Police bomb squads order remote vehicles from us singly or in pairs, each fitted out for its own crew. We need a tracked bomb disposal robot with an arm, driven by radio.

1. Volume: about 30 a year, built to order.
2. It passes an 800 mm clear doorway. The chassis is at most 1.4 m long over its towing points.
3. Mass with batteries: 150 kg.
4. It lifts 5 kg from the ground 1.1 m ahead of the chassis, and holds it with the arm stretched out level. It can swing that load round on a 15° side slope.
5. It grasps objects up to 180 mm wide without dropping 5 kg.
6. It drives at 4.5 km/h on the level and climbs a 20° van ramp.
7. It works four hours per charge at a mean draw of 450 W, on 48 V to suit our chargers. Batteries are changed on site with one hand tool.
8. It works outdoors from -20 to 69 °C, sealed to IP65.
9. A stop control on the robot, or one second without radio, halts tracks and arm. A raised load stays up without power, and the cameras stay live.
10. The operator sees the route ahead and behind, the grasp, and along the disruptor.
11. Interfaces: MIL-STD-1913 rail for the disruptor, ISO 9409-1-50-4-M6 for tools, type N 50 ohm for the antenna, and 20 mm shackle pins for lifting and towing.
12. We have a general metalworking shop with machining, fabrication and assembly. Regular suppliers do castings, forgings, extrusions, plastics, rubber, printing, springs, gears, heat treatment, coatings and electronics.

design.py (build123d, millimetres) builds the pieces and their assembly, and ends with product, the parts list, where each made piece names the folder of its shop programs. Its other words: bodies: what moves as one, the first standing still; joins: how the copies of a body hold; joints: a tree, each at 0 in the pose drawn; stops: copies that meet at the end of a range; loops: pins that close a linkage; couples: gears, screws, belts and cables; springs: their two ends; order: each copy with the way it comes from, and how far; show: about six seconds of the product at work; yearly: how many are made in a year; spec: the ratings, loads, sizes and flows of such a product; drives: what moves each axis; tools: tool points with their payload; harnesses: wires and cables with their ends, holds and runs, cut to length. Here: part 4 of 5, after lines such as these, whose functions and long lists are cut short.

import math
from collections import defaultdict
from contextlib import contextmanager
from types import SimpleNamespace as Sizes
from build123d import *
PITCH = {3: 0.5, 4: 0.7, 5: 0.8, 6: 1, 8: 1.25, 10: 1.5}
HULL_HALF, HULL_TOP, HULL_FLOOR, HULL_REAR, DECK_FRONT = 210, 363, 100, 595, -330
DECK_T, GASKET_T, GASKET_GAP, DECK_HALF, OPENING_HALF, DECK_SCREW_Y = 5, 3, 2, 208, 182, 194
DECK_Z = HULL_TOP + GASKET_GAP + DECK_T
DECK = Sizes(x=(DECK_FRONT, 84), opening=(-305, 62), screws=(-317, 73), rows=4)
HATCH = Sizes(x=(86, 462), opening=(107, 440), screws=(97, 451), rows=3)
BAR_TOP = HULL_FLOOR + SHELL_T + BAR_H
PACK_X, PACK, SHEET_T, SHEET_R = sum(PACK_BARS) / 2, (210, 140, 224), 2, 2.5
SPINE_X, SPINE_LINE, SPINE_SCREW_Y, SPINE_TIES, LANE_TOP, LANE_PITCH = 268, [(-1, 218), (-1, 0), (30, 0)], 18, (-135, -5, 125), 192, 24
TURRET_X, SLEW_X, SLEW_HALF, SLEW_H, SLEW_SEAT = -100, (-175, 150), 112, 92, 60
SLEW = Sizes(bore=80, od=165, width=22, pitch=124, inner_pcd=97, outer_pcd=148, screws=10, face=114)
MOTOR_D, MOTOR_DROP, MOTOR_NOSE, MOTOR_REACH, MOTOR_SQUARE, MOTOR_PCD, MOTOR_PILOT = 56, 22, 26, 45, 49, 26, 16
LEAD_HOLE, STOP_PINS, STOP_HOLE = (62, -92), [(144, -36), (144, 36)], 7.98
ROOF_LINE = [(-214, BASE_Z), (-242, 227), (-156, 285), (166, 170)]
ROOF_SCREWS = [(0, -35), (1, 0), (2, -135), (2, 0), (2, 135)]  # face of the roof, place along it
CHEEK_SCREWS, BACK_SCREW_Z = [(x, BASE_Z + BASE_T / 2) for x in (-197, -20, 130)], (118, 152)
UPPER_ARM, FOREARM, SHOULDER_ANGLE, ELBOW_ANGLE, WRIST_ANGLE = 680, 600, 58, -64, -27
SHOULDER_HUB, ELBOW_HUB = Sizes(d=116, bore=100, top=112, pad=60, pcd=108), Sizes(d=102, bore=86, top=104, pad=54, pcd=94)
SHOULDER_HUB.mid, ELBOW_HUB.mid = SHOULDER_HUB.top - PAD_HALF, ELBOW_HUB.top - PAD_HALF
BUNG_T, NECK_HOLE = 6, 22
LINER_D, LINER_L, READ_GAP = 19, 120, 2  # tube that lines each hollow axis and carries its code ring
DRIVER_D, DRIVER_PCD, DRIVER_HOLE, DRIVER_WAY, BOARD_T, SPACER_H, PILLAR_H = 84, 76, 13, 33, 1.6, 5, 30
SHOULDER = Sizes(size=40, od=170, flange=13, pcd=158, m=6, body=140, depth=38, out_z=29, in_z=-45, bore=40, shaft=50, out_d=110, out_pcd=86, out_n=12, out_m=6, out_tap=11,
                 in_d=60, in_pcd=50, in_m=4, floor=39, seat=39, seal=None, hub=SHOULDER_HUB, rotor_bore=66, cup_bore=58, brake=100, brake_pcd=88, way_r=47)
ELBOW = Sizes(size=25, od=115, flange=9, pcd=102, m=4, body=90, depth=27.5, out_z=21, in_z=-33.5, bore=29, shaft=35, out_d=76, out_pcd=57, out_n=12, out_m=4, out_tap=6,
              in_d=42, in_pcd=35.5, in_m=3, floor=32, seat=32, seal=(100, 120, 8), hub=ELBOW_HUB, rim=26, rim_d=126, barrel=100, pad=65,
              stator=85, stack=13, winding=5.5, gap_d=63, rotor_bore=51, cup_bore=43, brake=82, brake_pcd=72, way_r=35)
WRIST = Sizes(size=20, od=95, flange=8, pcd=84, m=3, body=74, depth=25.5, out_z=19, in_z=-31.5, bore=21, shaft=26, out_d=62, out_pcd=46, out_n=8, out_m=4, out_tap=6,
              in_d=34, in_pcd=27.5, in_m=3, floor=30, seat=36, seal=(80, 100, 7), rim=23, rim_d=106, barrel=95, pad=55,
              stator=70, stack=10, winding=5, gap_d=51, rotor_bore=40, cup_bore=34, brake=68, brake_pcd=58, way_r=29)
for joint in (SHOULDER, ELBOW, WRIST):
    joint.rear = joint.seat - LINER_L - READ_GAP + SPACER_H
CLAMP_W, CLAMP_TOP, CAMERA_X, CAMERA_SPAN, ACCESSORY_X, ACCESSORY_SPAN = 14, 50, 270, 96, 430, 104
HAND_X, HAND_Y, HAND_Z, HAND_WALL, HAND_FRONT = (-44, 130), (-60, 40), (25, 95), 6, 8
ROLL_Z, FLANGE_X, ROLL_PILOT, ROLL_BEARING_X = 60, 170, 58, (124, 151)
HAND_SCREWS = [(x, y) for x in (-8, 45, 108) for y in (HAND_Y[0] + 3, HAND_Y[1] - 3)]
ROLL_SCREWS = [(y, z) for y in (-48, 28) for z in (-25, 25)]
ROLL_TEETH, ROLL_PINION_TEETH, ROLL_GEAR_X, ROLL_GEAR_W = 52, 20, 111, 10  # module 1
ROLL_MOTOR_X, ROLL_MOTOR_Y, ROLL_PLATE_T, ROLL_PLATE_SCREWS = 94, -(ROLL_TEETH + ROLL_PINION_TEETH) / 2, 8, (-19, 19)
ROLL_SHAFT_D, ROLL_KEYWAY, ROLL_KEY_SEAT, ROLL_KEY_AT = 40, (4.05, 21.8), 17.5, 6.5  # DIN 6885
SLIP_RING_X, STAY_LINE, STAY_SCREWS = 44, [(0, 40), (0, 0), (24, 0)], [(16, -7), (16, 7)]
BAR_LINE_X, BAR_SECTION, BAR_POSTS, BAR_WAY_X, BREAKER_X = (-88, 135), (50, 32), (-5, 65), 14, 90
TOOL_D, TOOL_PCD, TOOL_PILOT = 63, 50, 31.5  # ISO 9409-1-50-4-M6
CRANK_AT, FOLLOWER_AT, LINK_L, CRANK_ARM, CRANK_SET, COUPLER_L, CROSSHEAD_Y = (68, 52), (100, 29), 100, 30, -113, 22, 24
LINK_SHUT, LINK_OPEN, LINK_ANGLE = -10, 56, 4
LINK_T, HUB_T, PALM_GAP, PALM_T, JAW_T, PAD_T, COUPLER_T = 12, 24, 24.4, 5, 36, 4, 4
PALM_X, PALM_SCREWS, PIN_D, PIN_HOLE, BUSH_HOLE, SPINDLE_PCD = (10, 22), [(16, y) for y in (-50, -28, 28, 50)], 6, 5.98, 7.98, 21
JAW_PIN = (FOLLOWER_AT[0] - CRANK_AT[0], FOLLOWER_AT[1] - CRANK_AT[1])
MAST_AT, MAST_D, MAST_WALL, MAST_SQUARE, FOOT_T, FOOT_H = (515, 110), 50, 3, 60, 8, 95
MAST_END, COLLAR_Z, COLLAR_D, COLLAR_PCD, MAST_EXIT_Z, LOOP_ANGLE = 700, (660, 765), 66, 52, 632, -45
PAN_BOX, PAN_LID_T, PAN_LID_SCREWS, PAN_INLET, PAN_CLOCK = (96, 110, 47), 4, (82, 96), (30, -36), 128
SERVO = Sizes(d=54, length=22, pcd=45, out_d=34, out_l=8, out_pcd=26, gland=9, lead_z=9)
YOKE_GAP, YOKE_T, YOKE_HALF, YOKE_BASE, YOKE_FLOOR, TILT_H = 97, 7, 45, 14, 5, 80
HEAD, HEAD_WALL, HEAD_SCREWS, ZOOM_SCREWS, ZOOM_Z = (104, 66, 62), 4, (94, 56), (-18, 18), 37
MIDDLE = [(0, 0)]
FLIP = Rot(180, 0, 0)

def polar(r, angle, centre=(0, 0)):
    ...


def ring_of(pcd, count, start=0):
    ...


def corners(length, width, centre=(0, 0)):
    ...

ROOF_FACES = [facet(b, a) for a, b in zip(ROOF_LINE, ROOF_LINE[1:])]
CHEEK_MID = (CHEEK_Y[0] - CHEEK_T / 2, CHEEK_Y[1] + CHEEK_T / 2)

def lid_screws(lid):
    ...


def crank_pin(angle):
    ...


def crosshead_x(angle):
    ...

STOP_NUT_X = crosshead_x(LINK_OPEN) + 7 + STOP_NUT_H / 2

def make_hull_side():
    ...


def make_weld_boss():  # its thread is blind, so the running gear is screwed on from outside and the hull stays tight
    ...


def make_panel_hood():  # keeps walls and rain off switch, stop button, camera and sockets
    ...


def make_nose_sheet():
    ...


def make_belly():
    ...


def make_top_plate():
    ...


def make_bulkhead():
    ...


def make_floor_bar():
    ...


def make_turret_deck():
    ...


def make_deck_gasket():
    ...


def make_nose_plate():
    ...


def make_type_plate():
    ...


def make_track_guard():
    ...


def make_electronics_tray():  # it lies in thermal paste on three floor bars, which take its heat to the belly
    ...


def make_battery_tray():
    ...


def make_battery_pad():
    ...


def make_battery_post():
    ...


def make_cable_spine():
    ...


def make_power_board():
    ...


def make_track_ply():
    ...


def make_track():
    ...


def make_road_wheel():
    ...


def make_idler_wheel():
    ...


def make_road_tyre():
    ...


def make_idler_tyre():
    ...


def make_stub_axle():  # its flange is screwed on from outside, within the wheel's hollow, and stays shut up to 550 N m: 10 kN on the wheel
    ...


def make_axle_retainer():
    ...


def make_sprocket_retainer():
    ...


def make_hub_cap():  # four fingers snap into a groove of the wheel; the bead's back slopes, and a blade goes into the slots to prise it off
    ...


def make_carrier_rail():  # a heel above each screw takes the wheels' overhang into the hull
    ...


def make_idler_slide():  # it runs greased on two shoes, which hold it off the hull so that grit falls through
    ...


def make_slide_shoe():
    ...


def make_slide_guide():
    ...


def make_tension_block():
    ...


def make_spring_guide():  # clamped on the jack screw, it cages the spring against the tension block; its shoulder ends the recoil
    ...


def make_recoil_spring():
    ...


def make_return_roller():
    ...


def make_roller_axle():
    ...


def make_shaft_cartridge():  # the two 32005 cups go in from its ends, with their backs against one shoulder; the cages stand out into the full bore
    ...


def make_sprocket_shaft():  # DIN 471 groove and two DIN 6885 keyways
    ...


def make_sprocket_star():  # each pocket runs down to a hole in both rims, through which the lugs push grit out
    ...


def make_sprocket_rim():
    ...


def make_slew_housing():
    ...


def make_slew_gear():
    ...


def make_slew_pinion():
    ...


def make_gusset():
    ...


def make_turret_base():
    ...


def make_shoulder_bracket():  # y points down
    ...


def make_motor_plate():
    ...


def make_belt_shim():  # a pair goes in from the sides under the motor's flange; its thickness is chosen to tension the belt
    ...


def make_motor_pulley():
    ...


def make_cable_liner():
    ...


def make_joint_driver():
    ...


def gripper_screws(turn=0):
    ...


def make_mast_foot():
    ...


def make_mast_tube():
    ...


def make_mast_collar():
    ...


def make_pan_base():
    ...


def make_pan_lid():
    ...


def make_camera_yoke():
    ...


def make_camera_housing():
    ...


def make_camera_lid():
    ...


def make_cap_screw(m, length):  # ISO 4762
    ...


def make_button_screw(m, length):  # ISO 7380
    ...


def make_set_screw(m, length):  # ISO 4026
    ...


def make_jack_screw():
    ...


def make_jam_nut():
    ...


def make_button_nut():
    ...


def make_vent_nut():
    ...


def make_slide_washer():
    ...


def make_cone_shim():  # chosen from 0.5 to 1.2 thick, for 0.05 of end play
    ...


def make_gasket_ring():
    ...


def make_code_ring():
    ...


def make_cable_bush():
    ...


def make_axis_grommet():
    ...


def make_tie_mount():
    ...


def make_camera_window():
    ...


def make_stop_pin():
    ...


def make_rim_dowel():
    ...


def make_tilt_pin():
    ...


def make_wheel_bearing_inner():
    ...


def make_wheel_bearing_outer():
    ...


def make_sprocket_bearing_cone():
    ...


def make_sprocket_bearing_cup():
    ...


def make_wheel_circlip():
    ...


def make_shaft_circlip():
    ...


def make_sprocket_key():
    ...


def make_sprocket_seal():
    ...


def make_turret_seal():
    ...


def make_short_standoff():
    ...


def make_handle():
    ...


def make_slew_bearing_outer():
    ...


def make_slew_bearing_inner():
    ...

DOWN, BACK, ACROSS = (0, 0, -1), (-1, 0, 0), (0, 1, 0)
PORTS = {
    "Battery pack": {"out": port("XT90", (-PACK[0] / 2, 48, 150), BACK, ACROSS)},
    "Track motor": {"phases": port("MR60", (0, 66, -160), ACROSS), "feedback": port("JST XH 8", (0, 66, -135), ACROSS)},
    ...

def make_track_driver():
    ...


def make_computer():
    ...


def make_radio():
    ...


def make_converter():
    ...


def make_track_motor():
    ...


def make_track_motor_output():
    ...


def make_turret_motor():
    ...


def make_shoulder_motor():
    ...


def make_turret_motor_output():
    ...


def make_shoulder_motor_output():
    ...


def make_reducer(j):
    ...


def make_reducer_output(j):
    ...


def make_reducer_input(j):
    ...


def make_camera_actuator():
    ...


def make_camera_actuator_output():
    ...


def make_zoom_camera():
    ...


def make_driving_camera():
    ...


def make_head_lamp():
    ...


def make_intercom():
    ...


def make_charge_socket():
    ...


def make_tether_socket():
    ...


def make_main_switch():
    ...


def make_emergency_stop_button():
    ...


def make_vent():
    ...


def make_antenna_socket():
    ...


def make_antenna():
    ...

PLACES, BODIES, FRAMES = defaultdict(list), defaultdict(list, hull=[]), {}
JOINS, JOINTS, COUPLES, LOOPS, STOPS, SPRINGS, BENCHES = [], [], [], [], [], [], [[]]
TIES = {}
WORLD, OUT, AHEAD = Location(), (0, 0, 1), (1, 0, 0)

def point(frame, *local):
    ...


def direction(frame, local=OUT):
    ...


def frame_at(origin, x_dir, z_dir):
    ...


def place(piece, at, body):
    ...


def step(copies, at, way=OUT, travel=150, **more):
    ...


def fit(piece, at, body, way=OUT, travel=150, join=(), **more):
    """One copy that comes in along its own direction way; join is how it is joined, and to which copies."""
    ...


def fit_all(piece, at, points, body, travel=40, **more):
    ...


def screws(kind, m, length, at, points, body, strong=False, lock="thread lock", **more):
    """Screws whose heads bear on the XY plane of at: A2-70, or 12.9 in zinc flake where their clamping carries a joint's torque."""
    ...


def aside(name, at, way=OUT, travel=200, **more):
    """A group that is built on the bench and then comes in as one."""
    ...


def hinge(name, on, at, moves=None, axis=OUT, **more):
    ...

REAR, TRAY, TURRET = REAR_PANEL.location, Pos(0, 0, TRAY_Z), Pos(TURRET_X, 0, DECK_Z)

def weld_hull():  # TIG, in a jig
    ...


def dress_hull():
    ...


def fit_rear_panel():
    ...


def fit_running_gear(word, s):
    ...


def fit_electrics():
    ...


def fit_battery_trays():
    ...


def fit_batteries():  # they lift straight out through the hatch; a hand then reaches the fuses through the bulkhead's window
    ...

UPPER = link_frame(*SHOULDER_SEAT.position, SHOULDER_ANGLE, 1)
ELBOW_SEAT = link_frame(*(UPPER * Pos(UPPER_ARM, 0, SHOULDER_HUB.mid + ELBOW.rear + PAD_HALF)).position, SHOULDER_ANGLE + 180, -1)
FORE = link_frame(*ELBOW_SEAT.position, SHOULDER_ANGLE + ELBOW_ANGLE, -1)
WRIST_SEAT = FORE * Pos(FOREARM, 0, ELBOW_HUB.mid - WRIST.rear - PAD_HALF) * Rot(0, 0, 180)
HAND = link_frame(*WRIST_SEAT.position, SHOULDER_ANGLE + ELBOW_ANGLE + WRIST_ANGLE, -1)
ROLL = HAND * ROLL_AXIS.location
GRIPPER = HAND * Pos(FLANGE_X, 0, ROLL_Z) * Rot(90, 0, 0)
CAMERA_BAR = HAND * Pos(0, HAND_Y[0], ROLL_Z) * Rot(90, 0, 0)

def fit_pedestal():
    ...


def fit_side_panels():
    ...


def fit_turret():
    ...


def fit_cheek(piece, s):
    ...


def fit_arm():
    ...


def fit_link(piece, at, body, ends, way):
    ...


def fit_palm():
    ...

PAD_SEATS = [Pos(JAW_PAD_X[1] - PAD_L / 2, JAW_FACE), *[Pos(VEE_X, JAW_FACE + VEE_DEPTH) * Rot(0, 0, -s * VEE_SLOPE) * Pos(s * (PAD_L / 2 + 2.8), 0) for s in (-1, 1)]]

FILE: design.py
def fit_fingers():
    axis, nut_x = GRIPPER * Plane.YZ.location, crosshead_x(LINK_ANGLE)
    nut = fit("Crosshead", GRIPPER * Pos(nut_x, 0), "crosshead", AHEAD)
    stop = fit("Spindle stop nut", axis * Pos(0, 0, STOP_NUT_X), "lead screw")
    fit("Stop nut pin", GRIPPER * Pos(STOP_NUT_X, 0), "lead screw", travel=30, join=("press", stop, "Gripper lead screw-1"))
    STOPS.extend({"joint": "grip", "at": at, "between": pair} for at, pair in zip(GRIP_RANGE, (["Jaw pad-1", "Jaw pad-4"], [nut, stop])))
    JOINTS.append({"name": "grip", "type": "slide", "on": "gripper", "moves": "crosshead", "at": point(axis, 0, 0, nut_x), "axis": direction(axis), "range": GRIP_RANGE})
    hinge("lead screw", "gripper", axis * Pos(0, 0, -6))
    COUPLES.append({"follows": "lead screw", "drive": "grip", "ratio": -360 / PITCH[10], "between": ["Gripper lead screw-1", nut]})
    sides, (pin_x, pin_y) = (("left", GRIPPER, OUT), ("right", GRIPPER * FLIP, DOWN)), crank_pin(LINK_ANGLE)
    for word, side, up in sides:
        body, crank = f"{word} coupler", side * Pos(*CRANK_AT) * Rot(0, 0, LINK_ANGLE)
        at = side * Pos(nut_x, CROSSHEAD_Y) * Rot(0, 0, math.degrees(math.atan2(pin_y - CROSSHEAD_Y, pin_x - nut_x))) * (FLIP if up == DOWN else WORLD)
        level = (LINK_T + COUPLER_T) / 2 + 0.2
        with aside(body, at, DOWN):
            lower = fit("Coupler", at * Pos(0, 0, -level), body)
            pins = [fit("Coupler pin", at * Pos(x, 0, -10), body, join=("press", lower)) for x in (0, COUPLER_L)]
        fit_link("Finger crank", crank, f"{word} crank", [(LINK_L, 0), polar(CRANK_ARM, CRANK_SET)], up)
        fit("Coupler", at * Pos(0, 0, level), body, join=("press", *pins))
        hinge(body, "crosshead", at)
        hinge(f"{word} crank", "gripper", crank)
        LOOPS.append({"between": [body, f"{word} crank"], "at": point(side, pin_x, pin_y, 0), "axis": direction(side)})
    with aside("lower palm plate", GRIPPER, DOWN):
        plate = fit("Palm plate", GRIPPER * FLIP * Pos(0, 0, PALM_GAP / 2), "gripper")
        pins = [fit("Finger pin", GRIPPER * Pos(x, s * y, -17.5), "gripper", join=("press", plate)) for x, y in (CRANK_AT, FOLLOWER_AT) for s in (-1, 1)]
    screws("Button", 5, 16, FRAMES[plate] * Pos(0, 0, PALM_T), PALM_SCREWS, "gripper")
    for word, side, up in sides:
        link = side * Pos(*FOLLOWER_AT) * Rot(0, 0, LINK_ANGLE)
        fit_link("Finger link", link, f"{word} link", [(LINK_L, 0)], up)
        hinge(f"{word} link", "gripper", link)
    plate = fit("Palm plate", GRIPPER * Pos(0, 0, PALM_GAP / 2), "gripper", join=("press", *pins))
    screws("Button", 5, 16, FRAMES[plate] * Pos(0, 0, PALM_T), PALM_SCREWS, "gripper")
    for word, side, _ in sides:
        body, at = f"{word} jaw", side * Pos(*polar(LINK_L, LINK_ANGLE, CRANK_AT))
        with aside(body, at, AHEAD):
            jaw = fit("Jaw", at, body)
            for seat in PAD_SEATS:
                fit("Jaw pad", at * seat * Rot(90, 0, 0), body, travel=10, join=("glue", jaw))
        for x, y in ((0, 0), JAW_PIN):
            fit("Finger pin", at * Pos(x, y, -17.5), body, join=("press", jaw))
        hinge(body, f"{word} crank", at)
        LOOPS.append({"between": [body, f"{word} link"], "at": point(at, *JAW_PIN, 0), "axis": direction(side)})


def fit_roll_bearing(x, way, housing):
    inner, outer = step([place("Roll bearing inner", ROLL * Pos(0, 0, x), "gripper"), place("Roll bearing outer", ROLL * Pos(0, 0, x), "hand")], ROLL, way)
    JOINS.append([outer, housing, "press"])
    return inner


def fit_hand():
    TIES["Hand bus"] = fit("Tie mount", HAND * Pos(-12, -40, WRIST.floor), "hand", join=("glue", "Hand body-1"))
    fit("Cable bush", HAND * Pos(BAR_WAY_X, HAND_Y[0] + HAND_WALL + 1, ROLL_Z + 14) * Rot(90, 0, 0), "hand", join=("press", "Hand body-1"))
    stay = HAND * Pos(SLIP_RING_X - 6, 0, WRIST.floor)
    fit("Slip ring stay", stay, "hand")
    screws("Button", 3, 6, stay * Pos(0, 0, SHEET_T), STAY_SCREWS, "hand")
    motor = ROLL * Pos(ROLL_MOTOR_Y, 0, ROLL_MOTOR_X)
    shaft = motor * Rot(0, 0, 90 + 180 / ROLL_PINION_TEETH)
    fit("Pinion bush", ROLL * Pos(ROLL_MOTOR_Y, 0, HAND_X[1] - HAND_FRONT), "hand", join=("press", "Hand body-1"))
    with aside("roll motor", HAND, path=[direction(HAND, (-9, 0, 0)), direction(HAND, (0, 0, 200))]):
        fit("Roll motor plate", motor, "hand")
        step([place("Roll motor", motor, "hand"), place("Roll motor shaft", shaft, "roll pinion")], motor, DOWN)
        screws("Button", 3, 12, motor * Pos(0, 0, ROLL_PLATE_T), ring_of(26, 4, 45), "hand")
        pinion = fit("Roll pinion", shaft * Pos(0, 0, ROLL_GEAR_X - ROLL_MOTOR_X), "roll pinion", join=("glue", "Roll motor shaft-1"))  # retaining compound, and a set screw on the flat
        screws("Set", 4, 5, FRAMES[pinion] * Pos(8, 0, -4) * Rot(0, 90, 0), MIDDLE, "roll pinion")
    screws("Button", 4, 12, CAMERA_BAR, [(ROLL_MOTOR_X + ROLL_PLATE_T / 2, z) for z in ROLL_PLATE_SCREWS], "hand")
    with aside("roll cartridge", ROLL):
        housing = fit("Roll housing", ROLL, "hand")
        front = fit_roll_bearing(ROLL_BEARING_X[1], OUT, housing)
        spindle = fit("Roll shaft", ROLL, "gripper", join=("press", front))  # a tube through the empty rear seat backs the inner ring
        rear = fit_roll_bearing(ROLL_BEARING_X[0], DOWN, housing)  # one sleeve bears on both its rings, and a stepped anvil on the flanges of shaft and housing
        JOINS.append([rear, spindle, "press"])
        fit("Flange dowel", ROLL * Pos(0, TOOL_PCD / 2, FLANGE_X - 10), "gripper", join=("press", spindle))
        fit("Roll key", ROLL * Pos(ROLL_KEY_SEAT, 0, ROLL_GEAR_X + ROLL_KEY_AT), "gripper", AHEAD)
        gear = fit("Roll gear", ROLL * Pos(0, 0, ROLL_GEAR_X), "gripper", DOWN)
        fit("Roll circlip", ROLL * Pos(0, 0, ROLL_GEAR_X - 1.8), "gripper", DOWN)
        step([place("Slip ring", ROLL * Pos(0, 0, SLIP_RING_X), "gripper"), place("Slip ring stub", ROLL * Pos(0, 0, SLIP_RING_X), "hand")], ROLL, DOWN)
        screws("Set", 4, 5, ROLL * Pos(15.98, 0, SLIP_RING_X + 12) * Rot(0, 90, 0), MIDDLE, "gripper")
    screws("Cap", 5, 16, ROLL * Pos(0, 0, HAND_X[1] + 7), ROLL_SCREWS, "hand")
    hinge("roll pinion", "hand", motor)
    COUPLES.append({"follows": "roll pinion", "drive": "wrist roll", "ratio": -ROLL_TEETH / ROLL_PINION_TEETH, "between": [pinion, gear]})
    with aside("gripper", ROLL):
        fit_palm()
        fit_fingers()
    screws("Cap", 6, 12, ROLL * Pos(0, 0, FLANGE_X + PALM_X[0] - 6.2), gripper_screws(90), "gripper")
    spike = HAND * Pos(BREAKER_X, HAND_Y[1], ROLL_Z) * Rot(-90, 0, 0)
    screws("Set", 6, 16, spike * Pos(0, 0, 16 - HAND_WALL), MIDDLE, "hand")
    fit("Glass breaker", spike, "hand")
    with aside("camera bar", CAMERA_BAR):
        bar = fit("Camera bar", CAMERA_BAR, "hand")
        fit("Gripper camera", CAMERA_BAR * Pos(BAR_LINE_X[1], 0, BAR_SECTION[1] / 2) * Rot(0, 90, 0), "hand", join=("glue", bar))
    screws("Cap", 4, 12, CAMERA_BAR * Pos(0, 0, 7), [(x, 0) for x in BAR_POSTS], "hand")


MAST, PAN_BASE = Pos(*MAST_AT, HULL_TOP), Pos(*MAST_AT, COLLAR_Z[1])
PAN = PAN_BASE * Pos(0, 0, PAN_BOX[2])
YOKE = PAN * Pos(0, 0, SERVO.out_l)
TILT = YOKE * frame_at((0, YOKE_GAP / 2 - SERVO.length, TILT_H), BACK, (0, -1, 0))
HEAD_FRAME = TILT * Pos(0, 0, SERVO.out_l)


def fit_mast():
    radial = Pos(MAST_D / 2 + 8, 0) * Rot(0, 90, 0)
    foot = fit("Mast foot", MAST, "hull")
    screws("Cap", 6, 16, MAST * Pos(0, 0, FOOT_T), corners(MAST_SQUARE, MAST_SQUARE), "hull")
    tube = fit("Mast tube", MAST * Pos(0, 0, FOOT_T) * Rot(0, 0, LOOP_ANGLE), "hull", join=("glue", foot))
    screws("Set", 6, 8, MAST * radial, [(-30, 0), (20 - FOOT_H, 0)], "hull")
    collar = fit("Mast collar", Pos(*MAST_AT, MAST_END), "hull", join=("glue", tube))
    screws("Set", 6, 8, FRAMES[collar] * radial, [(MAST_END - COLLAR_Z[0] - 10, 0), (10, 0)], "hull")
    fit("Cable bush", Pos(*polar(MAST_D / 2 - 5, LOOP_ANGLE, MAST_AT), MAST_EXIT_Z) * Rot(0, 0, LOOP_ANGLE) * Rot(0, 90, 0), "hull", join=("press", tube))
    with aside("pan base", PAN_BASE):
        base = fit("Pan base", PAN_BASE, "hull")
        fit("Cable bush", PAN_BASE * Pos(*PAN_INLET, -2), "hull", join=("press", base))
    screws("Button", 4, 12, PAN_BASE * Pos(0, 0, 4), ring_of(COLLAR_PCD, 4), "hull")
    with aside("pan drive", PAN):
        fit("Pan lid", PAN, "hull")
        step([place("Camera actuator", PAN * Rot(0, 0, PAN_CLOCK), "hull"), place("Camera actuator output", PAN * Rot(0, 0, -90), "yoke")], PAN, DOWN)
        screws("Button", 3, 10, PAN * Pos(0, 0, PAN_LID_T), ring_of(SERVO.pcd, 4, PAN_CLOCK + 45), "hull")
    screws("Button", 3, 10, PAN * Pos(0, 0, PAN_LID_T), corners(*PAN_LID_SCREWS), "hull")
    yoke = fit("Camera yoke", YOKE, "yoke")
    screws("Button", 3, 10, YOKE * Pos(0, 0, YOKE_FLOOR), ring_of(SERVO.out_pcd, 4, 45), "yoke")
    with aside("camera head", PAN):
        housing = fit("Camera housing", HEAD_FRAME, "head")
        fit("Camera window", HEAD_FRAME * Pos(HEAD[0] / 2 - 2, 0, ZOOM_Z) * Rot(0, 90, 0), "head", join=("glue", housing))
        step([place("Camera actuator", TILT * Rot(0, 0, 180), "yoke"), place("Camera actuator output", TILT, "head")], TILT, DOWN)
        screws("Button", 3, 10, HEAD_FRAME * Pos(0, 0, HEAD_WALL), ring_of(SERVO.out_pcd, 4, 45), "head")
        fit("Zoom camera", HEAD_FRAME, "head")
        screws("Button", 3, 10, HEAD_FRAME * Pos(0, HEAD[1] / 2, ZOOM_Z) * Rot(-90, 0, 0), [(x, 0) for x in ZOOM_SCREWS], "head")
        fit("Camera lid", HEAD_FRAME * Pos(0, 0, HEAD[2]), "head")
        screws("Button", 3, 8, HEAD_FRAME * Pos(0, 0, HEAD[2] + 2), corners(*HEAD_SCREWS), "head")
    screws("Button", 3, 12, TILT * Pos(0, 0, -SERVO.length - YOKE_T) * FLIP, ring_of(SERVO.pcd, 4, 45), "yoke")
    fit("Tilt pin", HEAD_FRAME * Pos(0, 0, HEAD[2]), "yoke", join=("press", yoke))
    fit("Antenna", FRAMES["Antenna socket-1"], "hull")


def close_arm():  # cheeks, roof and flat covers are bedded on a sealant that stays soft, which is not drawn
    fit_cheek("Left cheek", -1)
    back = TURRET * Pos(ROOF_LINE[-1][0], 0) * Plane.YZ.location
    fit("Turret back", back, "turret")
    screws("Button", 3, 8, back * Pos(0, 0, SHEET_T), [(y, z) for y in CHEEK_MID for z in BACK_SCREW_Z], "turret")
    fit("Turret roof", TURRET, "turret", (-0.6, 0, 0.8), 100)
    for k, face in enumerate(ROOF_FACES):
        screws("Button", 3, 8, TURRET * face.offset(SHEET_T).location, [(u, -y) for on, u in ROOF_SCREWS if on == k for y in CHEEK_MID], "turret")
    for seat, j, body in ((ELBOW_SEAT, ELBOW, "upper arm"), (WRIST_SEAT, WRIST, "forearm")):
        rear = seat * Pos(0, 0, j.rear) * FLIP
        fit("Cap O ring", rear * Pos(0, 0, 1.1), body, travel=60)
        fit("Joint cap", rear, body, travel=60)
        top = rear * Pos(0, 0, SPACER_H + BOARD_T + PILLAR_H + 3)
        fit_all("Cap seal washer", top, ring_of(DRIVER_PCD, 3, 60), body)
        screws("Button", 3, 8, top * Pos(0, 0, 1), ring_of(DRIVER_PCD, 3, 60), body)
    shoulder, elbow = UPPER * Pos(0, 0, SHOULDER_HUB.top), FORE * Pos(0, 0, ELBOW_HUB.top)
    fit("Shoulder cover", shoulder, "upper arm")
    with aside("elbow cover", elbow):
        fit("Hub cover", elbow, "forearm")
        fit("Firing unit", elbow, "forearm", DOWN)
        fit("Button nut", elbow * Pos(0, 0, SHEET_T), "forearm")
    for top, hub, body in ((shoulder, SHOULDER_HUB, "upper arm"), (elbow, ELBOW_HUB, "forearm")):
        screws("Button", 3, 8, top * Pos(0, 0, SHEET_T), ring_of(hub.pcd, 4, 45), body)
    fit("Hand cover", HAND * Pos(0, 0, HAND_Z[1]), "hand")
    screws("Button", 3, 8, HAND * Pos(0, 0, HAND_Z[1] + SHEET_T), HAND_SCREWS, "hand")


def lay_gasket(piece, lid):
    fit(piece, Pos(0, 0, HULL_TOP + (GASKET_GAP - GASKET_T) / 2), "hull", travel=20)
    JOINS.extend([ring, "Top plate-1", "glue"] for ring in fit_all("Gasket ring", Pos(0, 0, HULL_TOP), lid_screws(lid), "hull"))


def screw_lid(lid, shaded=(), **more):
    """Shaded screws lie under the turret's nose, and come in from the front."""
    free, low = [p for p in lid_screws(lid) if p not in shaded], {"path": [[0, 0, 25], [-150, 0, 0]]}
    for points, way in [(free, {})] + [([p], low) for p in shaded]:
        fit_all("Lid seal washer", Pos(0, 0, DECK_Z), points, "hull", **way)
        screws("Button", 5, 16, Pos(0, 0, DECK_Z + 1), points, "hull", **way, **more)


GRIP_RANGE = [round(crosshead_x(angle) - crosshead_x(LINK_ANGLE), 2) for angle in (LINK_SHUT, LINK_OPEN)]
# The controller keeps the arm off the hull and off itself: the shoulder goes to -39 only with the turret aside (-37 ahead),
# and elbow and wrist reach their ends only where the other joints leave room
hinge("turret", "hull", TURRET * Pos(0, 0, SLEW_SEAT + SLEW.width / 2), range=[-154, 154])
hinge("shoulder", "turret", UPPER, "upper arm", range=[-39 - SHOULDER_ANGLE, 161 - SHOULDER_ANGLE])
hinge("elbow", "upper arm", FORE, "forearm", DOWN, range=[-149 - ELBOW_ANGLE, 121 - ELBOW_ANGLE])
hinge("wrist", "forearm", HAND, "hand", DOWN, range=[-170 - WRIST_ANGLE, 170 - WRIST_ANGLE])
hinge("wrist roll", "hand", ROLL * Pos(0, 0, ROLL_BEARING_X[1]), "gripper")
hinge("camera pan", "hull", PAN, "yoke", range=[-180, 180])
hinge("camera tilt", "yoke", TILT, "head", DOWN, range=[-90, 90])

weld_hull()
dress_hull()
fit_rear_panel()
fit_running_gear("left", -1)
fit_running_gear("right", 1)
fit_electrics()
fit_mast()
fit_battery_trays()
lay_gasket("Deck gasket", DECK)
with aside("deck and turret", WORLD, travel=700):
    fit_pedestal()
    fit_turret()
screw_lid(DECK, [(DECK.screws[0], 0)])
fit_side_panels()
fit_arm()
fit_hand()
close_arm()
fit_batteries()
lay_gasket("Hatch gasket", HATCH)
fit("Battery hatch", Pos(0, 0, DECK_Z - DECK_T), "hull", path=[[0, 0, 15], [0, -450, 0]])
screw_lid(HATCH, lock="nylon locking patch")


# Rails
#   48 V, 26 A in hard driving and 41 A for a climb: two packs, each on AWG10, a 25 A fuse and a FET that lets nothing back into it unless both lie within 0.5 V; 16 mm2 to the main switch and back
#   charge, 5 A: socket, 10 A fuse, and a Schottky diode to each pack
#   48 V drive: DC relays K1 and K2 in series, with precharge and weld check; the stop button, the console or half a second of lost link open both; 25 A and AWG10 to each track driver
#   48 V arm, 5 A fuse: arm bus with CAN and the cameras' pair, from joint driver to joint driver through the hollow axes; a sinking arm feeds back into the packs
#   48 V tool, 2 A fuse on each joint driver: from the elbow's to the firing unit, from the wrist's to roll motor, slip ring and gripper
#   12 V, 10 A, of which 6.3 are drawn and 7.2 at the peak: converter, always on; computer, and through it radio, lamps, intercom and cameras, behind 7.5 A; mast head and relay coils behind 2 A each
#   CAN: ended on the power board and in the gripper's driver; in arm and mast, CAN and video are each a screened twisted pair, whose drain wire is crimped in with GND at the end nearer the hull
# Loads
#   track motors, their encoders and brakes: track drivers, by the phase and feedback leads
#   turret, shoulder, elbow and wrist motors, their Hall sensors and brakes: joint drivers 1 to 4, each with its axis' encoder on its underside; 2.7 A rated and 5.5 A peak at the shoulder
#   roll motor and brake: own driver on the hand bus; gripper motor: own driver behind the slip ring
#   disruptor on the forearm's rail: its own lead, from the firing unit's socket
#   pan and tilt actuators: own drivers on the mast bus, which their slip rings hand on to the zoom camera

ARM_BUS, PHASES, HALL_NETS = ["ARM_48V", "ARM_48V", "GND", "GND", "CANH", "CANL", "CAM_P", "CAM_N"], ["U", "V", "W"], ["+5V", "GND", "HALL_A", "HALL_B", "HALL_C"]
MAST_BUS, TRACK_BUS = ["MAST_12V", "GND", "CANH", "CANL", "VIDEO_P", "VIDEO_N"], ["CANH", "CANL", "GND", "ENABLE"]
COMPUTER_BUS, CONVERTER_NETS = ["COMPUTER_12V", "COMPUTER_12V", *ARM_BUS[2:], *MAST_BUS[4:]], ["AUX", "GND", "GND", "+12V"]
BRAKE_NETS, HAND_BUS = ["ARM_48V", "BRAKE"], ["TOOL_48V", "GND", "CANH", "CANL"]
DRIVER_PLUGS = {"J1": ((20.5, 21.5), 150), "J2": ((21, -22), 30), "J3": ((-28, 17), 180), "J4": ((0, -34), 0), "J5": ((-2, 34.5), 0)}
SIGNALS = {"CANH": "yellow", "CANL": "green", "ENABLE": "violet", "HALL_A": "brown", "HALL_B": "orange", "HALL_C": "grey", "_P": "white", "_N": "blue"}
FREE_LENGTHS = {
    "Left pack": [240], "Left driver supply": [160], "Left driver bus": [150], "Left phases": [135, 132, 132, 270], "Left feedback": [140, 132, 132, 290],
    "Left lamp": [250], "Right pack": [260], "Right driver supply": [160], "Right driver bus": [150], "Right phases": [135, 132, 132, 270],
    "Right feedback": [140, 132, 132, 290], "Right lamp": [250], "Converter": [160], "Computer": [135], "Radio": [150], "Aerial": [106, 107, 218, 132, 132, 415],
    "Front camera": [305], "Intercom": [240], "Main switch": [220, 132, 132, 230, 280], "Stop button": [215, 132, 132, 190], "Charge": [270, 132, 132, 205],
    "Tether": [260, 132, 132, 355], "Rear camera": [270, 132, 132, 340], "Mast": [125, 170, 485, 132, 132, 335], "Tilt": [125], "Zoom": [75],
    "Turret motor": [65, 205, 150, 115, 135], "Shoulder motor": [230, 180, 135], "Shoulder brake": [45], "Elbow phases": [80], "Elbow Hall": [75], "Elbow brake": [40],
    "Wrist phases": [80], "Wrist Hall": [75], "Wrist brake": [40], "Arm feed": [290], "Turret bus": [55, 255, 150], "Upper arm bus": [55, 205, 632, 48],
    "Forearm bus": [55, 200, 205, 170, 392, 48, 85], "Hand bus": [55, 220, 45, 70, 70, 104], "Gripper": [160],
}
HARNESSES = []


def on_board(copy, ref, **more):
    return {"board": copy, "ref": ref, "keyed": "marker sleeve and length", **more}


def on_port(copy, name, **more):
    plug, plane = PORTS[copy.rsplit("-", 1)[0]][name]
    at = FRAMES[copy] * plane.location
    return {"on": copy, "by": plug, "at": point(at, 0, 0, 0), "out": direction(at), "row": direction(at, AHEAD), "keyed": "marker sleeve and length", **more}


def on_unit(copy, by, at, out, row, pitch):
    frame = FRAMES[copy]
    return {"on": copy, "by": by, "at": point(frame, *at), "out": direction(frame, out), "row": direction(frame, row), "pitch": pitch}


def through(frame, *places):
    return [point(frame, *p) for p in places]


def gripped(copy, z):
    return {"by": copy, "at": point(FRAMES[copy], 0, 0, z), "along": direction(FRAMES[copy])}


def tied(copy):
    return {"tie": copy, "at": point(FRAMES[copy], 0, 0, 8), "along": direction(FRAMES[copy], AHEAD)}


def wires(nets, size, amps, a="a", b="b", pins_a=range(1, 11), pins_b=range(1, 11)):
    """Supplies and phases in that size, signals in AWG26."""
    listed = []
    for net, i, j in zip(nets, pins_a, pins_b):
        signal = SIGNALS.get(net) or SIGNALS.get(net[-2:])
        colour = {"GND": "black", "BRAKE": "black", "U": "blue", "V": "green", "W": "yellow"}.get(net, "red")
        listed.append([net, f"{a}.{i}", f"{b}.{j}", *((f"AWG26 silicone {signal}", 0.4) if signal else (f"{size} silicone {colour}", amps))])
    return listed


def paired(listed):
    """The signals of a bus go two by two into twisted pairs; its supplies stay single wires."""
    signals, cables = [wire for wire in listed if wire[0] in SIGNALS or wire[0][-2:] in SIGNALS], []
    for pair in zip(signals[::2], signals[1::2]):
        start, end = (pin.split(".")[0] for pin in pair[0][1:3])
        cores = [[net, a.split(".")[1], b.split(".")[1], kind.split()[-1], amps] for net, a, b, kind, amps in pair]
        cables.append({"kind": "2x0.14 screened twisted pair, FEP robot cable", "d": 2.3, "from": start, "to": end, "cores": cores})
    return {"wires": [wire for wire in listed if wire not in signals], "cables": cables}


def harness(name, after, ends, runs, holds=None, cover=None, bare=0, **conductors):
    """Runs list ends, holds and points; their free lengths stand in FREE_LENGTHS. The first runs may stay bare."""
    lengths = iter(FREE_LENGTHS.get(name, [0] * 20))
    runs = [[item for stop in run[:-1] for item in ([stop, next(lengths)] if isinstance(stop, str) else [stop])] + run[-1:] for run in runs]
    runs = [{"via": run, "cover": cover} if cover and k >= bare else run for k, run in enumerate(runs)]
    HARNESSES.append({"name": name, "after": after, "ends": ends, "holds": holds or {}, "runs": runs, **conductors})


def lead(name, after, a, b, way, **more):
    """From end to end, along points and holds."""
    holds = {f"h{k}": stop for k, stop in enumerate(way) if isinstance(stop, dict)}
    harness(name, after, {"a": a, "b": b}, [["a", *[f"h{k}" if isinstance(stop, dict) else stop for k, stop in enumerate(way)], "b"]], holds, **more)


def on_spine(s, lane, d):
    """Forward along one lane of the spine between the packs."""
    y, z = s * (SHEET_T + d + 0.6) / 2, BAR_TOP + LANE_TOP - lane * LANE_PITCH
    return [{"tie": "Cable spine-1", "at": [SPINE_X + x, y, z], "along": [-1, 0, 0]} for x in SPINE_TIES[::-1]]


def wire_hull():
    power, after = "Power board-1", "Cable spine-1"
    for k, (word, s) in enumerate((("Left", -1), ("Right", 1)), 1):
        motor, driver, side = f"Track motor-{k}", f"Track driver-{k}", word[0]
        lead(f"{word} pack", f"Battery strap-{k}", on_port(f"Battery pack-{k}", "out"), on_board(power, f"J{k}"), [[125, 42 + 102 * s, 262], [62, 10 + 72 * s, 205]],
             wires=wires(["GND", f"PACK_{side}"], "AWG10", 25))
        lead(f"{word} driver supply", after, on_board(power, f"J{3 + k}"), on_port(driver, "supply"), [[-64, 108 * s, 215]], wires=wires(["GND", f"TRACK_{side}"], "AWG10", 20))
        lead(f"{word} driver bus", after, on_board(power, f"J{11 + k}"), on_port(driver, "bus"), [[-38, 110 * s, 200]], wires=wires(TRACK_BUS, "AWG26", 0.1), cover="twisted")
        lead(f"{word} phases", after, on_port(motor, "phases"), on_port(driver, "phases"), [[465, 40 * s, 308], [435, 16 * s, 294], *on_spine(s, 1, 9.5), [60, 50 * s, 275], [10, 120 * s, 240]],
             wires=wires(PHASES, "AWG12", 20))
        lead(f"{word} feedback", after, on_port(motor, "feedback"), on_port(driver, "feedback"), [[465, 66 * s, 288], [428, 26 * s, 272], *on_spine(s, 2, 5), [50, 30 * s, 250], [-18, 115 * s, 225]],
             wires=wires([*HALL_NETS, "ANGLE_P", "BRAKE_24V", "BRAKE"], "AWG26", 0.6), cover="braid")
        lead(f"{word} lamp", after, on_port(f"Head lamp-{k}", "supply"), on_port("Computer-1", f"{word.lower()} lamp"), [[-385, 118 * s, 285], [-300, 75 * s, 240]],
             wires=wires(["LAMP", "GND"], "AWG24", 0.5), cover="twisted")
    lead("Converter", after, on_board(power, "J6"), on_port("Converter-1", "power"), [[-112, 68, 180], [-150, 128, 197]], wires=wires(CONVERTER_NETS, "AWG16", 7.2))
    lead("Computer", after, on_board(power, "J7"), on_port("Computer-1", "main"), [[-118, -20, 180], [-164, -4, 197]], **paired(wires(COMPUTER_BUS, "AWG22", 2.5)))
    lead("Radio", after, on_port("Computer-1", "radio"), on_port("Radio-1", "data"), [[-222, -101, 230]], cables=[{"kind": "Cat6 patch cable", "d": 3.8, "from": "a", "to": "b", "amps": 0.7}])
    lead("Aerial", after, on_port("Antenna socket-1", "back"), on_port("Radio-1", "aerial"),
         [[573, -174, 285], *map(tied, TIES["Aerial"]), [565, -14, 236], [480, -10, 200], *on_spine(-1, 5, 2.5), [60, -25, 215], [-60, -55, 250], [-145, -125, 235]],
         cables=[{"kind": "coax RG316", "d": 2.5, "from": "a", "to": "b"}])
    lead("Front camera", after, on_port("Driving camera-1", "video"), on_port("Computer-1", "front"), [[-320, -8, 222]], wires=wires(ARM_BUS[6:], "AWG26", 0.2), cover="twisted")
    lead("Intercom", after, on_port("Intercom-1", "audio"), on_port("Computer-1", "intercom"), [[-385, 4, 285], [-300, 12, 240]],
         wires=wires(["SPEAKER_P", "SPEAKER_N", "MIC_P", "MIC_N"], "AWG26", 0.4), cover="twisted")
    ties = dict(zip(("rear", "middle", "front"), on_spine(-1, 0, 15)))
    studs = {ref: on_board(power, ref, by="ring M5", out=[0, 0, 1]) for ref in ("J3", "J14")}
    harness("Main switch", after, {"switch": on_unit("Main switch-1", "ferrule", (0, 0, -40), DOWN, ACROSS, 14), **studs},
            [["switch", [500, -110, 322], [455, -50, 326], [430, -18, 316], *ties], ["front", [80, -6, 296], [40, 0, 230], "J3"], ["front", [60, -12, 306], [-5, -20, 250], "J14"]], ties,
            wires=[["+48V", "switch.1", "J14.1", "16 mm2 silicone red", 50], ["BATTERY", "switch.2", "J3.1", "16 mm2 silicone red", 50]])
    lead("Stop button", after, on_unit("Emergency stop button-1", "ferrule", (0, 0, -40), DOWN, ACROSS, 10), on_board(power, "J10"),
         [[535, -45, 305], [515, -15, 275], [440, -8, 245], *on_spine(-1, 3, 3), [70, -35, 228], [32, -50, 185]], wires=wires(["+12V_COIL", "STOP"], "AWG22", 0.3), cover="twisted")
    lead("Charge", after, on_port("Charge socket-1", "back"), on_board(power, "J9"), [[545, 95, 300], [530, 25, 275], [450, 12, 245], *on_spine(1, 3, 5), [70, 20, 228], [24, 52, 205]],
         wires=wires(["GND", "CHARGE"], "AWG16", 5))
    lead("Tether", after, on_port("Tether socket-1", "back"), on_port("Computer-1", "tether"), [[560, 50, 298], [545, 15, 245], [450, 8, 218], *on_spine(1, 4, 3), [40, 14, 215], [-140, 52, 215]],
         wires=wires(["TX_P", "TX_N", "RX_P", "RX_N"], "AWG26", 0.1), cover="twisted")
    lead("Rear camera", after, on_port("Driving camera-2", "video"), on_port("Computer-1", "rear"), [[567, 0, 290], [540, 2, 215], [450, 3, 193], *on_spine(1, 5, 2.5), [40, 8, 198], [-140, 28, 202]],
         wires=wires(ARM_BUS[6:], "AWG26", 0.2), cover="twisted")


def wire_mast():
    x, y = MAST_AT
    down_the_mast = [*through(PAN_BASE, (-24, 32, 13), (0, 0, 14), (23, -28, 21)), gripped("Cable bush-2", 4), [*polar(62, LOOP_ANGLE, MAST_AT), 700], [*polar(55, LOOP_ANGLE, MAST_AT), 645], gripped("Cable bush-1", 4),
                     [x, y, 605], [x, y, 365], [x - 25, y - 8, 335], [440, 50, 332], [420, 14, 320], *on_spine(1, 0, 4.5), [70, 12, 318], [0, -10, 300], [-5, -70, 200]]
    lead("Mast", "@pan base", on_port("Camera actuator-1", "in", row=direction(FRAMES["Camera actuator-1"], ACROSS), exit=DOWN), on_board("Power board-1", "J11", fitted_in_place=True), down_the_mast, cover="grey sleeve", **paired(wires(MAST_BUS, "AWG26", 1)))
    outlet = lambda k: on_unit(f"Camera actuator output-{k}", "lead", (-SERVO.gland / 2, 0, SERVO.out_l + SERVO.lead_z), BACK, ACROSS, 1)
    cores = [[net, str(k), str(k), colour, 0.8] for k, (net, colour) in enumerate(zip(MAST_BUS, ("red", "black", "yellow", "green", "white", "blue")), 1)]
    lead("Tilt", "Camera yoke-1", outlet(1), on_port("Camera actuator-2", "in", exit=DOWN), through(YOKE, (6, 26, 13), (30, 37, 28)),
         cables=[{"kind": "6x0.14 PUR cable", "d": 4.2, "from": "a", "to": "b", "cores": cores}])
    lead("Zoom", "Camera actuator-2", outlet(2), on_port("Zoom camera-1", "video"), through(HEAD_FRAME, (-8, 0, 10), (-34, 0, 9), (-43, 0, 18)),
         wires=wires(MAST_BUS, "AWG26", 0.4), cover="twisted")


def over_plug(driver, ref, toward, high):
    """The top of the arch from a joint driver's socket toward that point of the board."""
    (x, y), _ = DRIVER_PLUGS[ref]
    return point(FRAMES[driver], (x + toward[0]) / 2, (y + toward[1]) / 2, high)


def wire_motors():
    fanned = wires(PHASES, "AWG20", 3.7, "motor", "J3") + wires(HALL_NETS, "AWG26", 0.1, "motor", "J4", range(4, 9))
    # The turret motor's lead comes out of its nose, and goes through the housing's bore ahead of it
    down_the_wall = [*through(TURRET, (63, -78, 56), (62, -94, 44)), "wall", *through(TURRET, (*LEAD_HOLE, -2), (76, -80, -22), (114, -20, -18), (105, 16, -15))]
    for name, driver, start, way, fan, arches, conductors in (
            ("Turret", "Joint driver-1", ((-MOTOR_NOSE, 0, -MOTOR_DROP), BACK, OUT), down_the_wall, (20, -10),
             {"J3": 48, "J4": 34, "J5": 40}, fanned + wires(BRAKE_NETS, "AWG26", 0.2, "motor", "J5", (9, 10))),
            ("Shoulder", "Joint driver-2", ((100, 0, MOTOR_D / 2 - MOTOR_DROP), OUT, AHEAD), through(TURRET, (115, -25, 145), (40, -40, 122)), (30, -20), {"J3": 48, "J4": 34}, fanned)):
        ends = {"motor": on_unit(f"{name} motor-1", "lead", *start, 2), **{ref: on_board(driver, ref) for ref in arches}}
        harness(f"{name} motor", driver, ends, [["motor", *way, "tie"], *[["tie", over_plug(driver, ref, fan, high), ref] for ref, high in arches.items()]],
                {hold: tied(TIES[mount]) for hold, mount in (("wall", "Slew gear"), ("tie", f"{name} motor")) if hold in [*way, "tie"]}, "braid", wires=conductors)
    way = polar(46, 105)
    lead("Shoulder brake", "Joint driver-2", on_unit("Shoulder brake-1", "lead", (way[0], -way[1], 0), DOWN, AHEAD, 1.4), on_board("Joint driver-2", "J5"),
         [point(FRAMES["Joint driver-2"], *way, 8), over_plug("Joint driver-2", "J5", way, 20)], wires=wires(BRAKE_NETS, "AWG26", 0.2))
    for name, j, driver in (("Elbow", ELBOW, "Joint driver-3"), ("Wrist", WRIST, "Joint driver-4")):
        r, back = j.stator / 2 - 6, -j.stack - j.winding - 2.5
        stator = lambda angle, pitch: on_unit(f"{name} stator-1", "lead", (*polar(r, -angle), back), DOWN, (*polar(1, 90 - angle), 0), pitch)
        brake = on_unit(f"{name} brake-1", "lead", (*polar(32, 256), 0), (*polar(0.6, 150), -0.8), (*polar(1, 240), 0), 1.4)
        for word, start, ref, way, high, conductors in (("phases", stator(120, 2.2), "J3", polar(r + 2, 120), 25, wires(PHASES, "AWG20", 3)),
                                                        ("Hall", stator(240, 1.4), "J4", polar(r + 2, 240), 18, wires(HALL_NETS, "AWG26", 0.1)),
                                                        ("brake", brake, "J5", polar(35, 113), 17, wires(BRAKE_NETS, "AWG26", 0.2))):
            lead(f"{name} {word}", driver, start, on_board(driver, ref, fitted_in_place=True), [point(FRAMES[driver], *way, 2), over_plug(driver, ref, way, high)], wires=conductors)


def through_axis(k):
    """From socket J2 of that joint driver through its grommet, which keeps the twist off the plug, and on through the liner as loose wires, laid straight at mid-range."""
    return [over_plug(f"Joint driver-{k}", "J2", (0, 0), 24), "axis", *through(FRAMES[f"Cable liner-{k}"], (0, 0, -LINER_L / 2), (0, 0, 4))]


def into_housing(seat, j, driver):
    r = (j.way_r + DRIVER_WAY) / 2
    return [*through(seat, (j.pad + 8, 0, j.rear + 26), (r + 12, 0, j.rear + 24), (r, 0, j.rear + 10)), "far", over_plug(driver, "J1", (DRIVER_WAY, 0), 23)]

def wire_arm():  # each tube is bonded with a cord in it, from the housing's way to the open hub; the cord draws the bus in before bung and plug housings go on
    bus, threaded = wires(ARM_BUS, "AWG22", 2.5), {"fitted_in_place": True}
    start, end = (lambda k, ref=ref: on_board(f"Joint driver-{k}", ref, **threaded) for ref in ("J2", "J1"))
    axis = lambda k: {"axis": gripped(f"Axis grommet-{k}", 2.5)}
    tube = lambda k: {**axis(k), "near": gripped(f"Cable bung-{k - 1}", BUNG_T / 2), "far": gripped(f"Axis grommet-{k + 3}", 2.5)}
    lead("Arm feed", "Deck gasket-1", on_board("Power board-1", "J8"), on_board("Joint driver-1", "J1"), [[-100, -8, 200], [-125, -25, 265]], cover="braid", **paired(bus))
    harness("Turret bus", "Axis grommet-2", {"a": start(1), "b": end(2)}, [["a", *through_axis(1), *through(TURRET, (-4, -22, 142), (-15, -60, 125)), "tie"], ["tie", point(TURRET, -112, -68, 175), "b"]],
            {**axis(1), "tie": tied(TIES["Turret bus"])}, "braid", 1, **paired(bus))
    harness("Upper arm bus", "Cable bung-1", {"a": start(2), "b": end(3)},
            [["a", *through_axis(2), point(UPPER, 14, 0, SHOULDER_HUB.mid - 6), "near"], ["near", *into_housing(ELBOW_SEAT, ELBOW, "Joint driver-3"), "b"]], tube(2), "braid", 1, **paired(bus))
    harness("Forearm bus", "Cable bung-2", {"a": start(3), "b": end(4), "camera": on_port("Aiming camera-1", "video"), "firing": on_port("Firing unit-1", "bus")},
            [["a", *through_axis(3), point(FORE, 14, 0, ELBOW_HUB.mid - 6), "near"], ["near", *through(FORE, (20, 16, 68), (-4, 26, 62), (-22, 10, 64)), "firing"],
             ["near", "fork", *into_housing(WRIST_SEAT, WRIST, "Joint driver-4"), "b"], ["fork", point(FORE, CAMERA_X - 20, -20, ELBOW_HUB.mid + 15), "camera"]],
            {**tube(3), "fork": {"at": point(FORE, CAMERA_X - 60, 0, ELBOW_HUB.mid), "along": direction(FORE, AHEAD)}}, "braid", 2,
            **paired(bus[:3] + wires(HAND_BUS, "AWG22", 2, "a", "firing", (9, 4, 5, 6)) + wires(HAND_BUS[1:], "AWG22", 2, "firing", "b", (6, 7, 8), (4, 5, 6))
                     + wires(ARM_BUS[6:], "AWG26", 0.4, "a", "camera", (7, 8)) + wires(ARM_BUS[6:], "AWG26", 0.2, "camera", "b", (3, 4), (7, 8))))
    ends = {"a": start(4), "roll": on_port("Roll motor-1", "bus"), "ring": on_unit("Slip ring stub-1", "lead", (0, 0, -9), DOWN, ACROSS, 1.6), "camera": on_port("Gripper camera-1", "video")}
    harness("Hand bus", "@roll cartridge", ends,
            [["a", *through_axis(4), *through(HAND, (-8, -6, 60), (-26, -22, 52)), "tie", point(HAND, 4, -38, 54), "roll"], ["roll", point(HAND, 6, -18, 68), "ring"],
             ["tie", *through(HAND, (6, -44, 60), (BAR_WAY_X - 6, -42, ROLL_Z + 16)), "bush", *through(HAND, (45, -76, ROLL_Z + 15), (76, -76, ROLL_Z + 12)), "camera"]],
            {**axis(4), "tie": tied(TIES["Hand bus"]), "bush": gripped("Cable bush-3", 4)},
            **paired(wires(HAND_BUS, "AWG22", 1.6, "a", "roll", (9, 3, 5, 6)) + wires(HAND_BUS, "AWG26", 0.8, "roll", "ring", range(5, 9)) + wires(ARM_BUS[6:], "AWG26", 0.2, "a", "camera", (7, 8))))
    # This lead reaches 60 out of the flange to be plugged, and coils up in the shaft as the gripper goes on
    lead("Gripper", "@roll cartridge", on_unit("Slip ring-1", "lead", (0, 0, 26), OUT, AHEAD, 1.6), on_port("Gripper motor-1", "bus"),
         through(ROLL, *[(*polar(11, 90 * k), SLIP_RING_X + 32 + 0.8 * k) for k in range(9)]), wires=wires(HAND_BUS, "AWG26", 0.8), cover="twisted")


wire_hull()
wire_mast()
wire_motors()
wire_arm()


def copies(piece, shape):
    return [at * shape for at in PLACES[piece]]


if __name__ == "__main__":
    assembly = Compound(children=[
        FRAMES["Belly-1"] * make_belly(),  # Belly-1
        FRAMES["Panel hood-1"] * make_panel_hood(),  # Panel hood-1
        *copies("Floor bar", make_floor_bar()),  # Floor bar
        FRAMES["Nose sheet-1"] * make_nose_sheet(),  # Nose sheet-1
        *copies("Bulkhead", make_bulkhead()),  # Bulkhead
        *copies("Hull side", make_hull_side()),  # Hull side
        *copies("Weld boss", make_weld_boss()),  # Weld boss
        FRAMES["Top plate-1"] * make_top_plate(),  # Top plate-1
        *copies("Track guard", make_track_guard()),  # Track guard
        *copies("Handle", make_handle()),  # Handle
        *copies("Button screw M5x16 with thread lock", make_button_screw(5, 16)),  # Button screw M5x16 with thread lock
        FRAMES["Nose plate-1"] * make_nose_plate(),  # Nose plate-1
        *copies("Button screw M4x8 with thread lock", make_button_screw(4, 8)),  # Button screw M4x8 with thread lock
        *copies("Head lamp", make_head_lamp()),  # Head lamp
        *copies("Cap screw M4x10 with thread lock", make_cap_screw(4, 10)),  # Cap screw M4x10 with thread lock
        FRAMES["Intercom-1"] * make_intercom(),  # Intercom-1
        *copies("Driving camera", make_driving_camera()),  # Driving camera
        *copies("Cap screw M4x14 with thread lock", make_cap_screw(4, 14)),  # Cap screw M4x14 with thread lock
        FRAMES["Main switch-1"] * make_main_switch(),  # Main switch-1
        FRAMES["Tether socket-1"] * make_tether_socket(),  # Tether socket-1
        *copies("Button screw M3x8 with thread lock", make_button_screw(3, 8)),  # Button screw M3x8 with thread lock
        FRAMES["Charge socket-1"] * make_charge_socket(),  # Charge socket-1
        FRAMES["Emergency stop button-1"] * make_emergency_stop_button(),  # Emergency stop button-1
        *copies("Button nut", make_button_nut()),  # Button nut
        FRAMES["Vent-1"] * make_vent(),  # Vent-1
        FRAMES["Vent nut-1"] * make_vent_nut(),  # Vent nut-1
        FRAMES["Type plate-1"] * make_type_plate(),  # Type plate-1
        FRAMES["Antenna socket-1"] * make_antenna_socket(),  # Antenna socket-1
        *copies("Tie mount", make_tie_mount()),  # Tie mount
        *copies("Track motor", make_track_motor()),  # Track motor
        *copies("Track motor output", make_track_motor_output()),  # Track motor output
        *copies("Shaft cartridge", make_shaft_cartridge()),  # Shaft cartridge
        *copies("Sprocket bearing cone", make_sprocket_bearing_cone()),  # Sprocket bearing cone
        *copies("Sprocket bearing cup", make_sprocket_bearing_cup()),  # Sprocket bearing cup
        *copies("Sprocket shaft", make_sprocket_shaft()),  # Sprocket shaft
        *copies("Cone shim", make_cone_shim()),  # Cone shim
        *copies("Shaft circlip", make_shaft_circlip()),  # Shaft circlip
        *copies("Sprocket seal", make_sprocket_seal()),  # Sprocket seal
        *copies("Sprocket key", make_sprocket_key()),  # Sprocket key
        *copies("Cap screw M8x30 with thread lock", make_cap_screw(8, 30)),  # Cap screw M8x30 with thread lock
        *copies("Sprocket star", make_sprocket_star()),  # Sprocket star
        *copies("Rim dowel", make_rim_dowel()),  # Rim dowel
        *copies("Sprocket rim", make_sprocket_rim()),  # Sprocket rim
        *copies("Cap screw M6x25 with thread lock", make_cap_screw(6, 25)),  # Cap screw M6x25 with thread lock
        *copies("Sprocket retainer", make_sprocket_retainer()),  # Sprocket retainer
        *copies("Cap screw M8x20 with thread lock", make_cap_screw(8, 20)),  # Cap screw M8x20 with thread lock
        *copies("Carrier rail", make_carrier_rail()),  # Carrier rail
        *copies("Stub axle", make_stub_axle()),  # Stub axle
        *copies("Tension block", make_tension_block()),  # Tension block
        *copies("Jam nut", make_jam_nut()),  # Jam nut
        *copies("Jack screw", make_jack_screw()),  # Jack screw
        *copies("Cap screw M8x35 with thread lock", make_cap_screw(8, 35)),  # Cap screw M8x35 with thread lock
        *copies("Idler slide", make_idler_slide()),  # Idler slide
        *copies("Slide washer", make_slide_washer()),  # Slide washer
        *copies("Recoil spring", make_recoil_spring()),  # Recoil spring
        *copies("Spring guide", make_spring_guide()),  # Spring guide
        *copies("Slide shoe", make_slide_shoe()),  # Slide shoe
        *copies("Slide guide", make_slide_guide()),  # Slide guide
        *copies("Idler wheel", make_idler_wheel()),  # Idler wheel
        *copies("Idler tyre", make_idler_tyre()),  # Idler tyre
        *copies("Wheel bearing inner", make_wheel_bearing_inner()),  # Wheel bearing inner
        *copies("Wheel bearing outer", make_wheel_bearing_outer()),  # Wheel bearing outer
        *copies("Wheel circlip", make_wheel_circlip()),  # Wheel circlip
        *copies("Axle retainer", make_axle_retainer()),  # Axle retainer
        *copies("Hub cap", make_hub_cap()),  # Hub cap
        *copies("Road wheel", make_road_wheel()),  # Road wheel
        *copies("Road tyre", make_road_tyre()),  # Road tyre
        *copies("Set screw M8x35 with thread lock", make_set_screw(8, 35)),  # Set screw M8x35 with thread lock
        *copies("Roller axle", make_roller_axle()),  # Roller axle
        *copies("Return roller", make_return_roller()),  # Return roller
        *copies("Track ply", make_track_ply()),  # Track ply
        *copies("Track", make_track()),  # Track
        FRAMES["Electronics tray-1"] * make_electronics_tray(),  # Electronics tray-1
        *copies("Track driver", make_track_driver()),  # Track driver
        FRAMES["Computer-1"] * make_computer(),  # Computer-1
        FRAMES["Radio-1"] * make_radio(),  # Radio-1
        FRAMES["Converter-1"] * make_converter(),  # Converter-1
        *copies("Short standoff", make_short_standoff()),  # Short standoff
        FRAMES["Power board-1"] * make_power_board(),  # Power board-1
        *copies("Button screw M3x5 with thread lock", make_button_screw(3, 5)),  # Button screw M3x5 with thread lock
        *copies("Cap screw M6x16 with thread lock", make_cap_screw(6, 16)),  # Cap screw M6x16 with thread lock
        FRAMES["Cable spine-1"] * make_cable_spine(),  # Cable spine-1
        FRAMES["Mast foot-1"] * make_mast_foot(),  # Mast foot-1
        FRAMES["Mast tube-1"] * make_mast_tube(),  # Mast tube-1
        *copies("Set screw M6x8 with thread lock", make_set_screw(6, 8)),  # Set screw M6x8 with thread lock
        FRAMES["Mast collar-1"] * make_mast_collar(),  # Mast collar-1
        *copies("Cable bush", make_cable_bush()),  # Cable bush
        FRAMES["Pan base-1"] * make_pan_base(),  # Pan base-1
        *copies("Button screw M4x12 with thread lock", make_button_screw(4, 12)),  # Button screw M4x12 with thread lock
        FRAMES["Pan lid-1"] * make_pan_lid(),  # Pan lid-1
        *copies("Camera actuator", make_camera_actuator()),  # Camera actuator
        *copies("Camera actuator output", make_camera_actuator_output()),  # Camera actuator output
        *copies("Button screw M3x10 with thread lock", make_button_screw(3, 10)),  # Button screw M3x10 with thread lock
        FRAMES["Camera yoke-1"] * make_camera_yoke(),  # Camera yoke-1
        FRAMES["Camera housing-1"] * make_camera_housing(),  # Camera housing-1
        FRAMES["Camera window-1"] * make_camera_window(),  # Camera window-1
        FRAMES["Zoom camera-1"] * make_zoom_camera(),  # Zoom camera-1
        FRAMES["Camera lid-1"] * make_camera_lid(),  # Camera lid-1
        *copies("Button screw M3x12 with thread lock", make_button_screw(3, 12)),  # Button screw M3x12 with thread lock
        FRAMES["Tilt pin-1"] * make_tilt_pin(),  # Tilt pin-1
        FRAMES["Antenna-1"] * make_antenna(),  # Antenna-1
        *copies("Battery tray", make_battery_tray()),  # Battery tray
        *copies("Battery pad", make_battery_pad()),  # Battery pad
        *copies("Set screw M6x25 with thread lock", make_set_screw(6, 25)),  # Set screw M6x25 with thread lock
        *copies("Battery post", make_battery_post()),  # Battery post
        FRAMES["Deck gasket-1"] * make_deck_gasket(),  # Deck gasket-1
        *copies("Gasket ring", make_gasket_ring()),  # Gasket ring
        FRAMES["Slew housing-1"] * make_slew_housing(),  # Slew housing-1
        *copies("Stop pin", make_stop_pin()),  # Stop pin
        FRAMES["Slew bearing outer-1"] * make_slew_bearing_outer(),  # Slew bearing outer-1
        FRAMES["Slew bearing inner-1"] * make_slew_bearing_inner(),  # Slew bearing inner-1
        *copies("Cap screw M5x25 class 12.9 with thread lock", make_cap_screw(5, 25)),  # Cap screw M5x25 class 12.9 with thread lock
        FRAMES["Turret seal-1"] * make_turret_seal(),  # Turret seal-1
        FRAMES["Slew gear-1"] * make_slew_gear(),  # Slew gear-1
        *copies("Cap screw M5x20 class 12.9 with thread lock", make_cap_screw(5, 20)),  # Cap screw M5x20 class 12.9 with thread lock
        FRAMES["Turret motor-1"] * make_turret_motor(),  # Turret motor-1
        FRAMES["Turret motor output-1"] * make_turret_motor_output(),  # Turret motor output-1
        *copies("Cap screw M4x16 with thread lock", make_cap_screw(4, 16)),  # Cap screw M4x16 with thread lock
        FRAMES["Slew pinion-1"] * make_slew_pinion(),  # Slew pinion-1
        *copies("Cap screw M4x16 class 12.9 with thread lock", make_cap_screw(4, 16)),  # Cap screw M4x16 class 12.9 with thread lock
        FRAMES["Turret deck-1"] * make_turret_deck(),  # Turret deck-1
        *copies("Gusset", make_gusset()),  # Gusset
        *copies("Cap screw M5x20 with thread lock", make_cap_screw(5, 20)),  # Cap screw M5x20 with thread lock
        *copies("Cap screw M5x16 with thread lock", make_cap_screw(5, 16)),  # Cap screw M5x16 with thread lock
        FRAMES["Turret base-1"] * make_turret_base(),  # Turret base-1
        FRAMES["Shoulder bracket-1"] * make_shoulder_bracket(),  # Shoulder bracket-1
        FRAMES["Motor plate-1"] * make_motor_plate(),  # Motor plate-1
        *copies("Cable liner", make_cable_liner()),  # Cable liner
        *copies("Code ring", make_code_ring()),  # Code ring
        *copies("Joint driver", make_joint_driver()),  # Joint driver
        *copies("Axis grommet", make_axis_grommet()),  # Axis grommet
        FRAMES["Shoulder reducer-1"] * make_reducer(SHOULDER),  # Shoulder reducer-1
        FRAMES["Shoulder reducer output-1"] * make_reducer_output(SHOULDER),  # Shoulder reducer output-1
        FRAMES["Shoulder reducer input-1"] * make_reducer_input(SHOULDER),  # Shoulder reducer input-1
        *copies("Cap screw M6x25 class 12.9 with thread lock", make_cap_screw(6, 25)),  # Cap screw M6x25 class 12.9 with thread lock
        FRAMES["Shoulder motor-1"] * make_shoulder_motor(),  # Shoulder motor-1
        FRAMES["Shoulder motor output-1"] * make_shoulder_motor_output(),  # Shoulder motor output-1
        *copies("Belt shim", make_belt_shim()),  # Belt shim
        FRAMES["Motor pulley-1"] * make_motor_pulley(),  # Motor pulley-1
        *copies("Cap screw M4x12 with thread lock", make_cap_screw(4, 12)),  # Cap screw M4x12 with thread lock
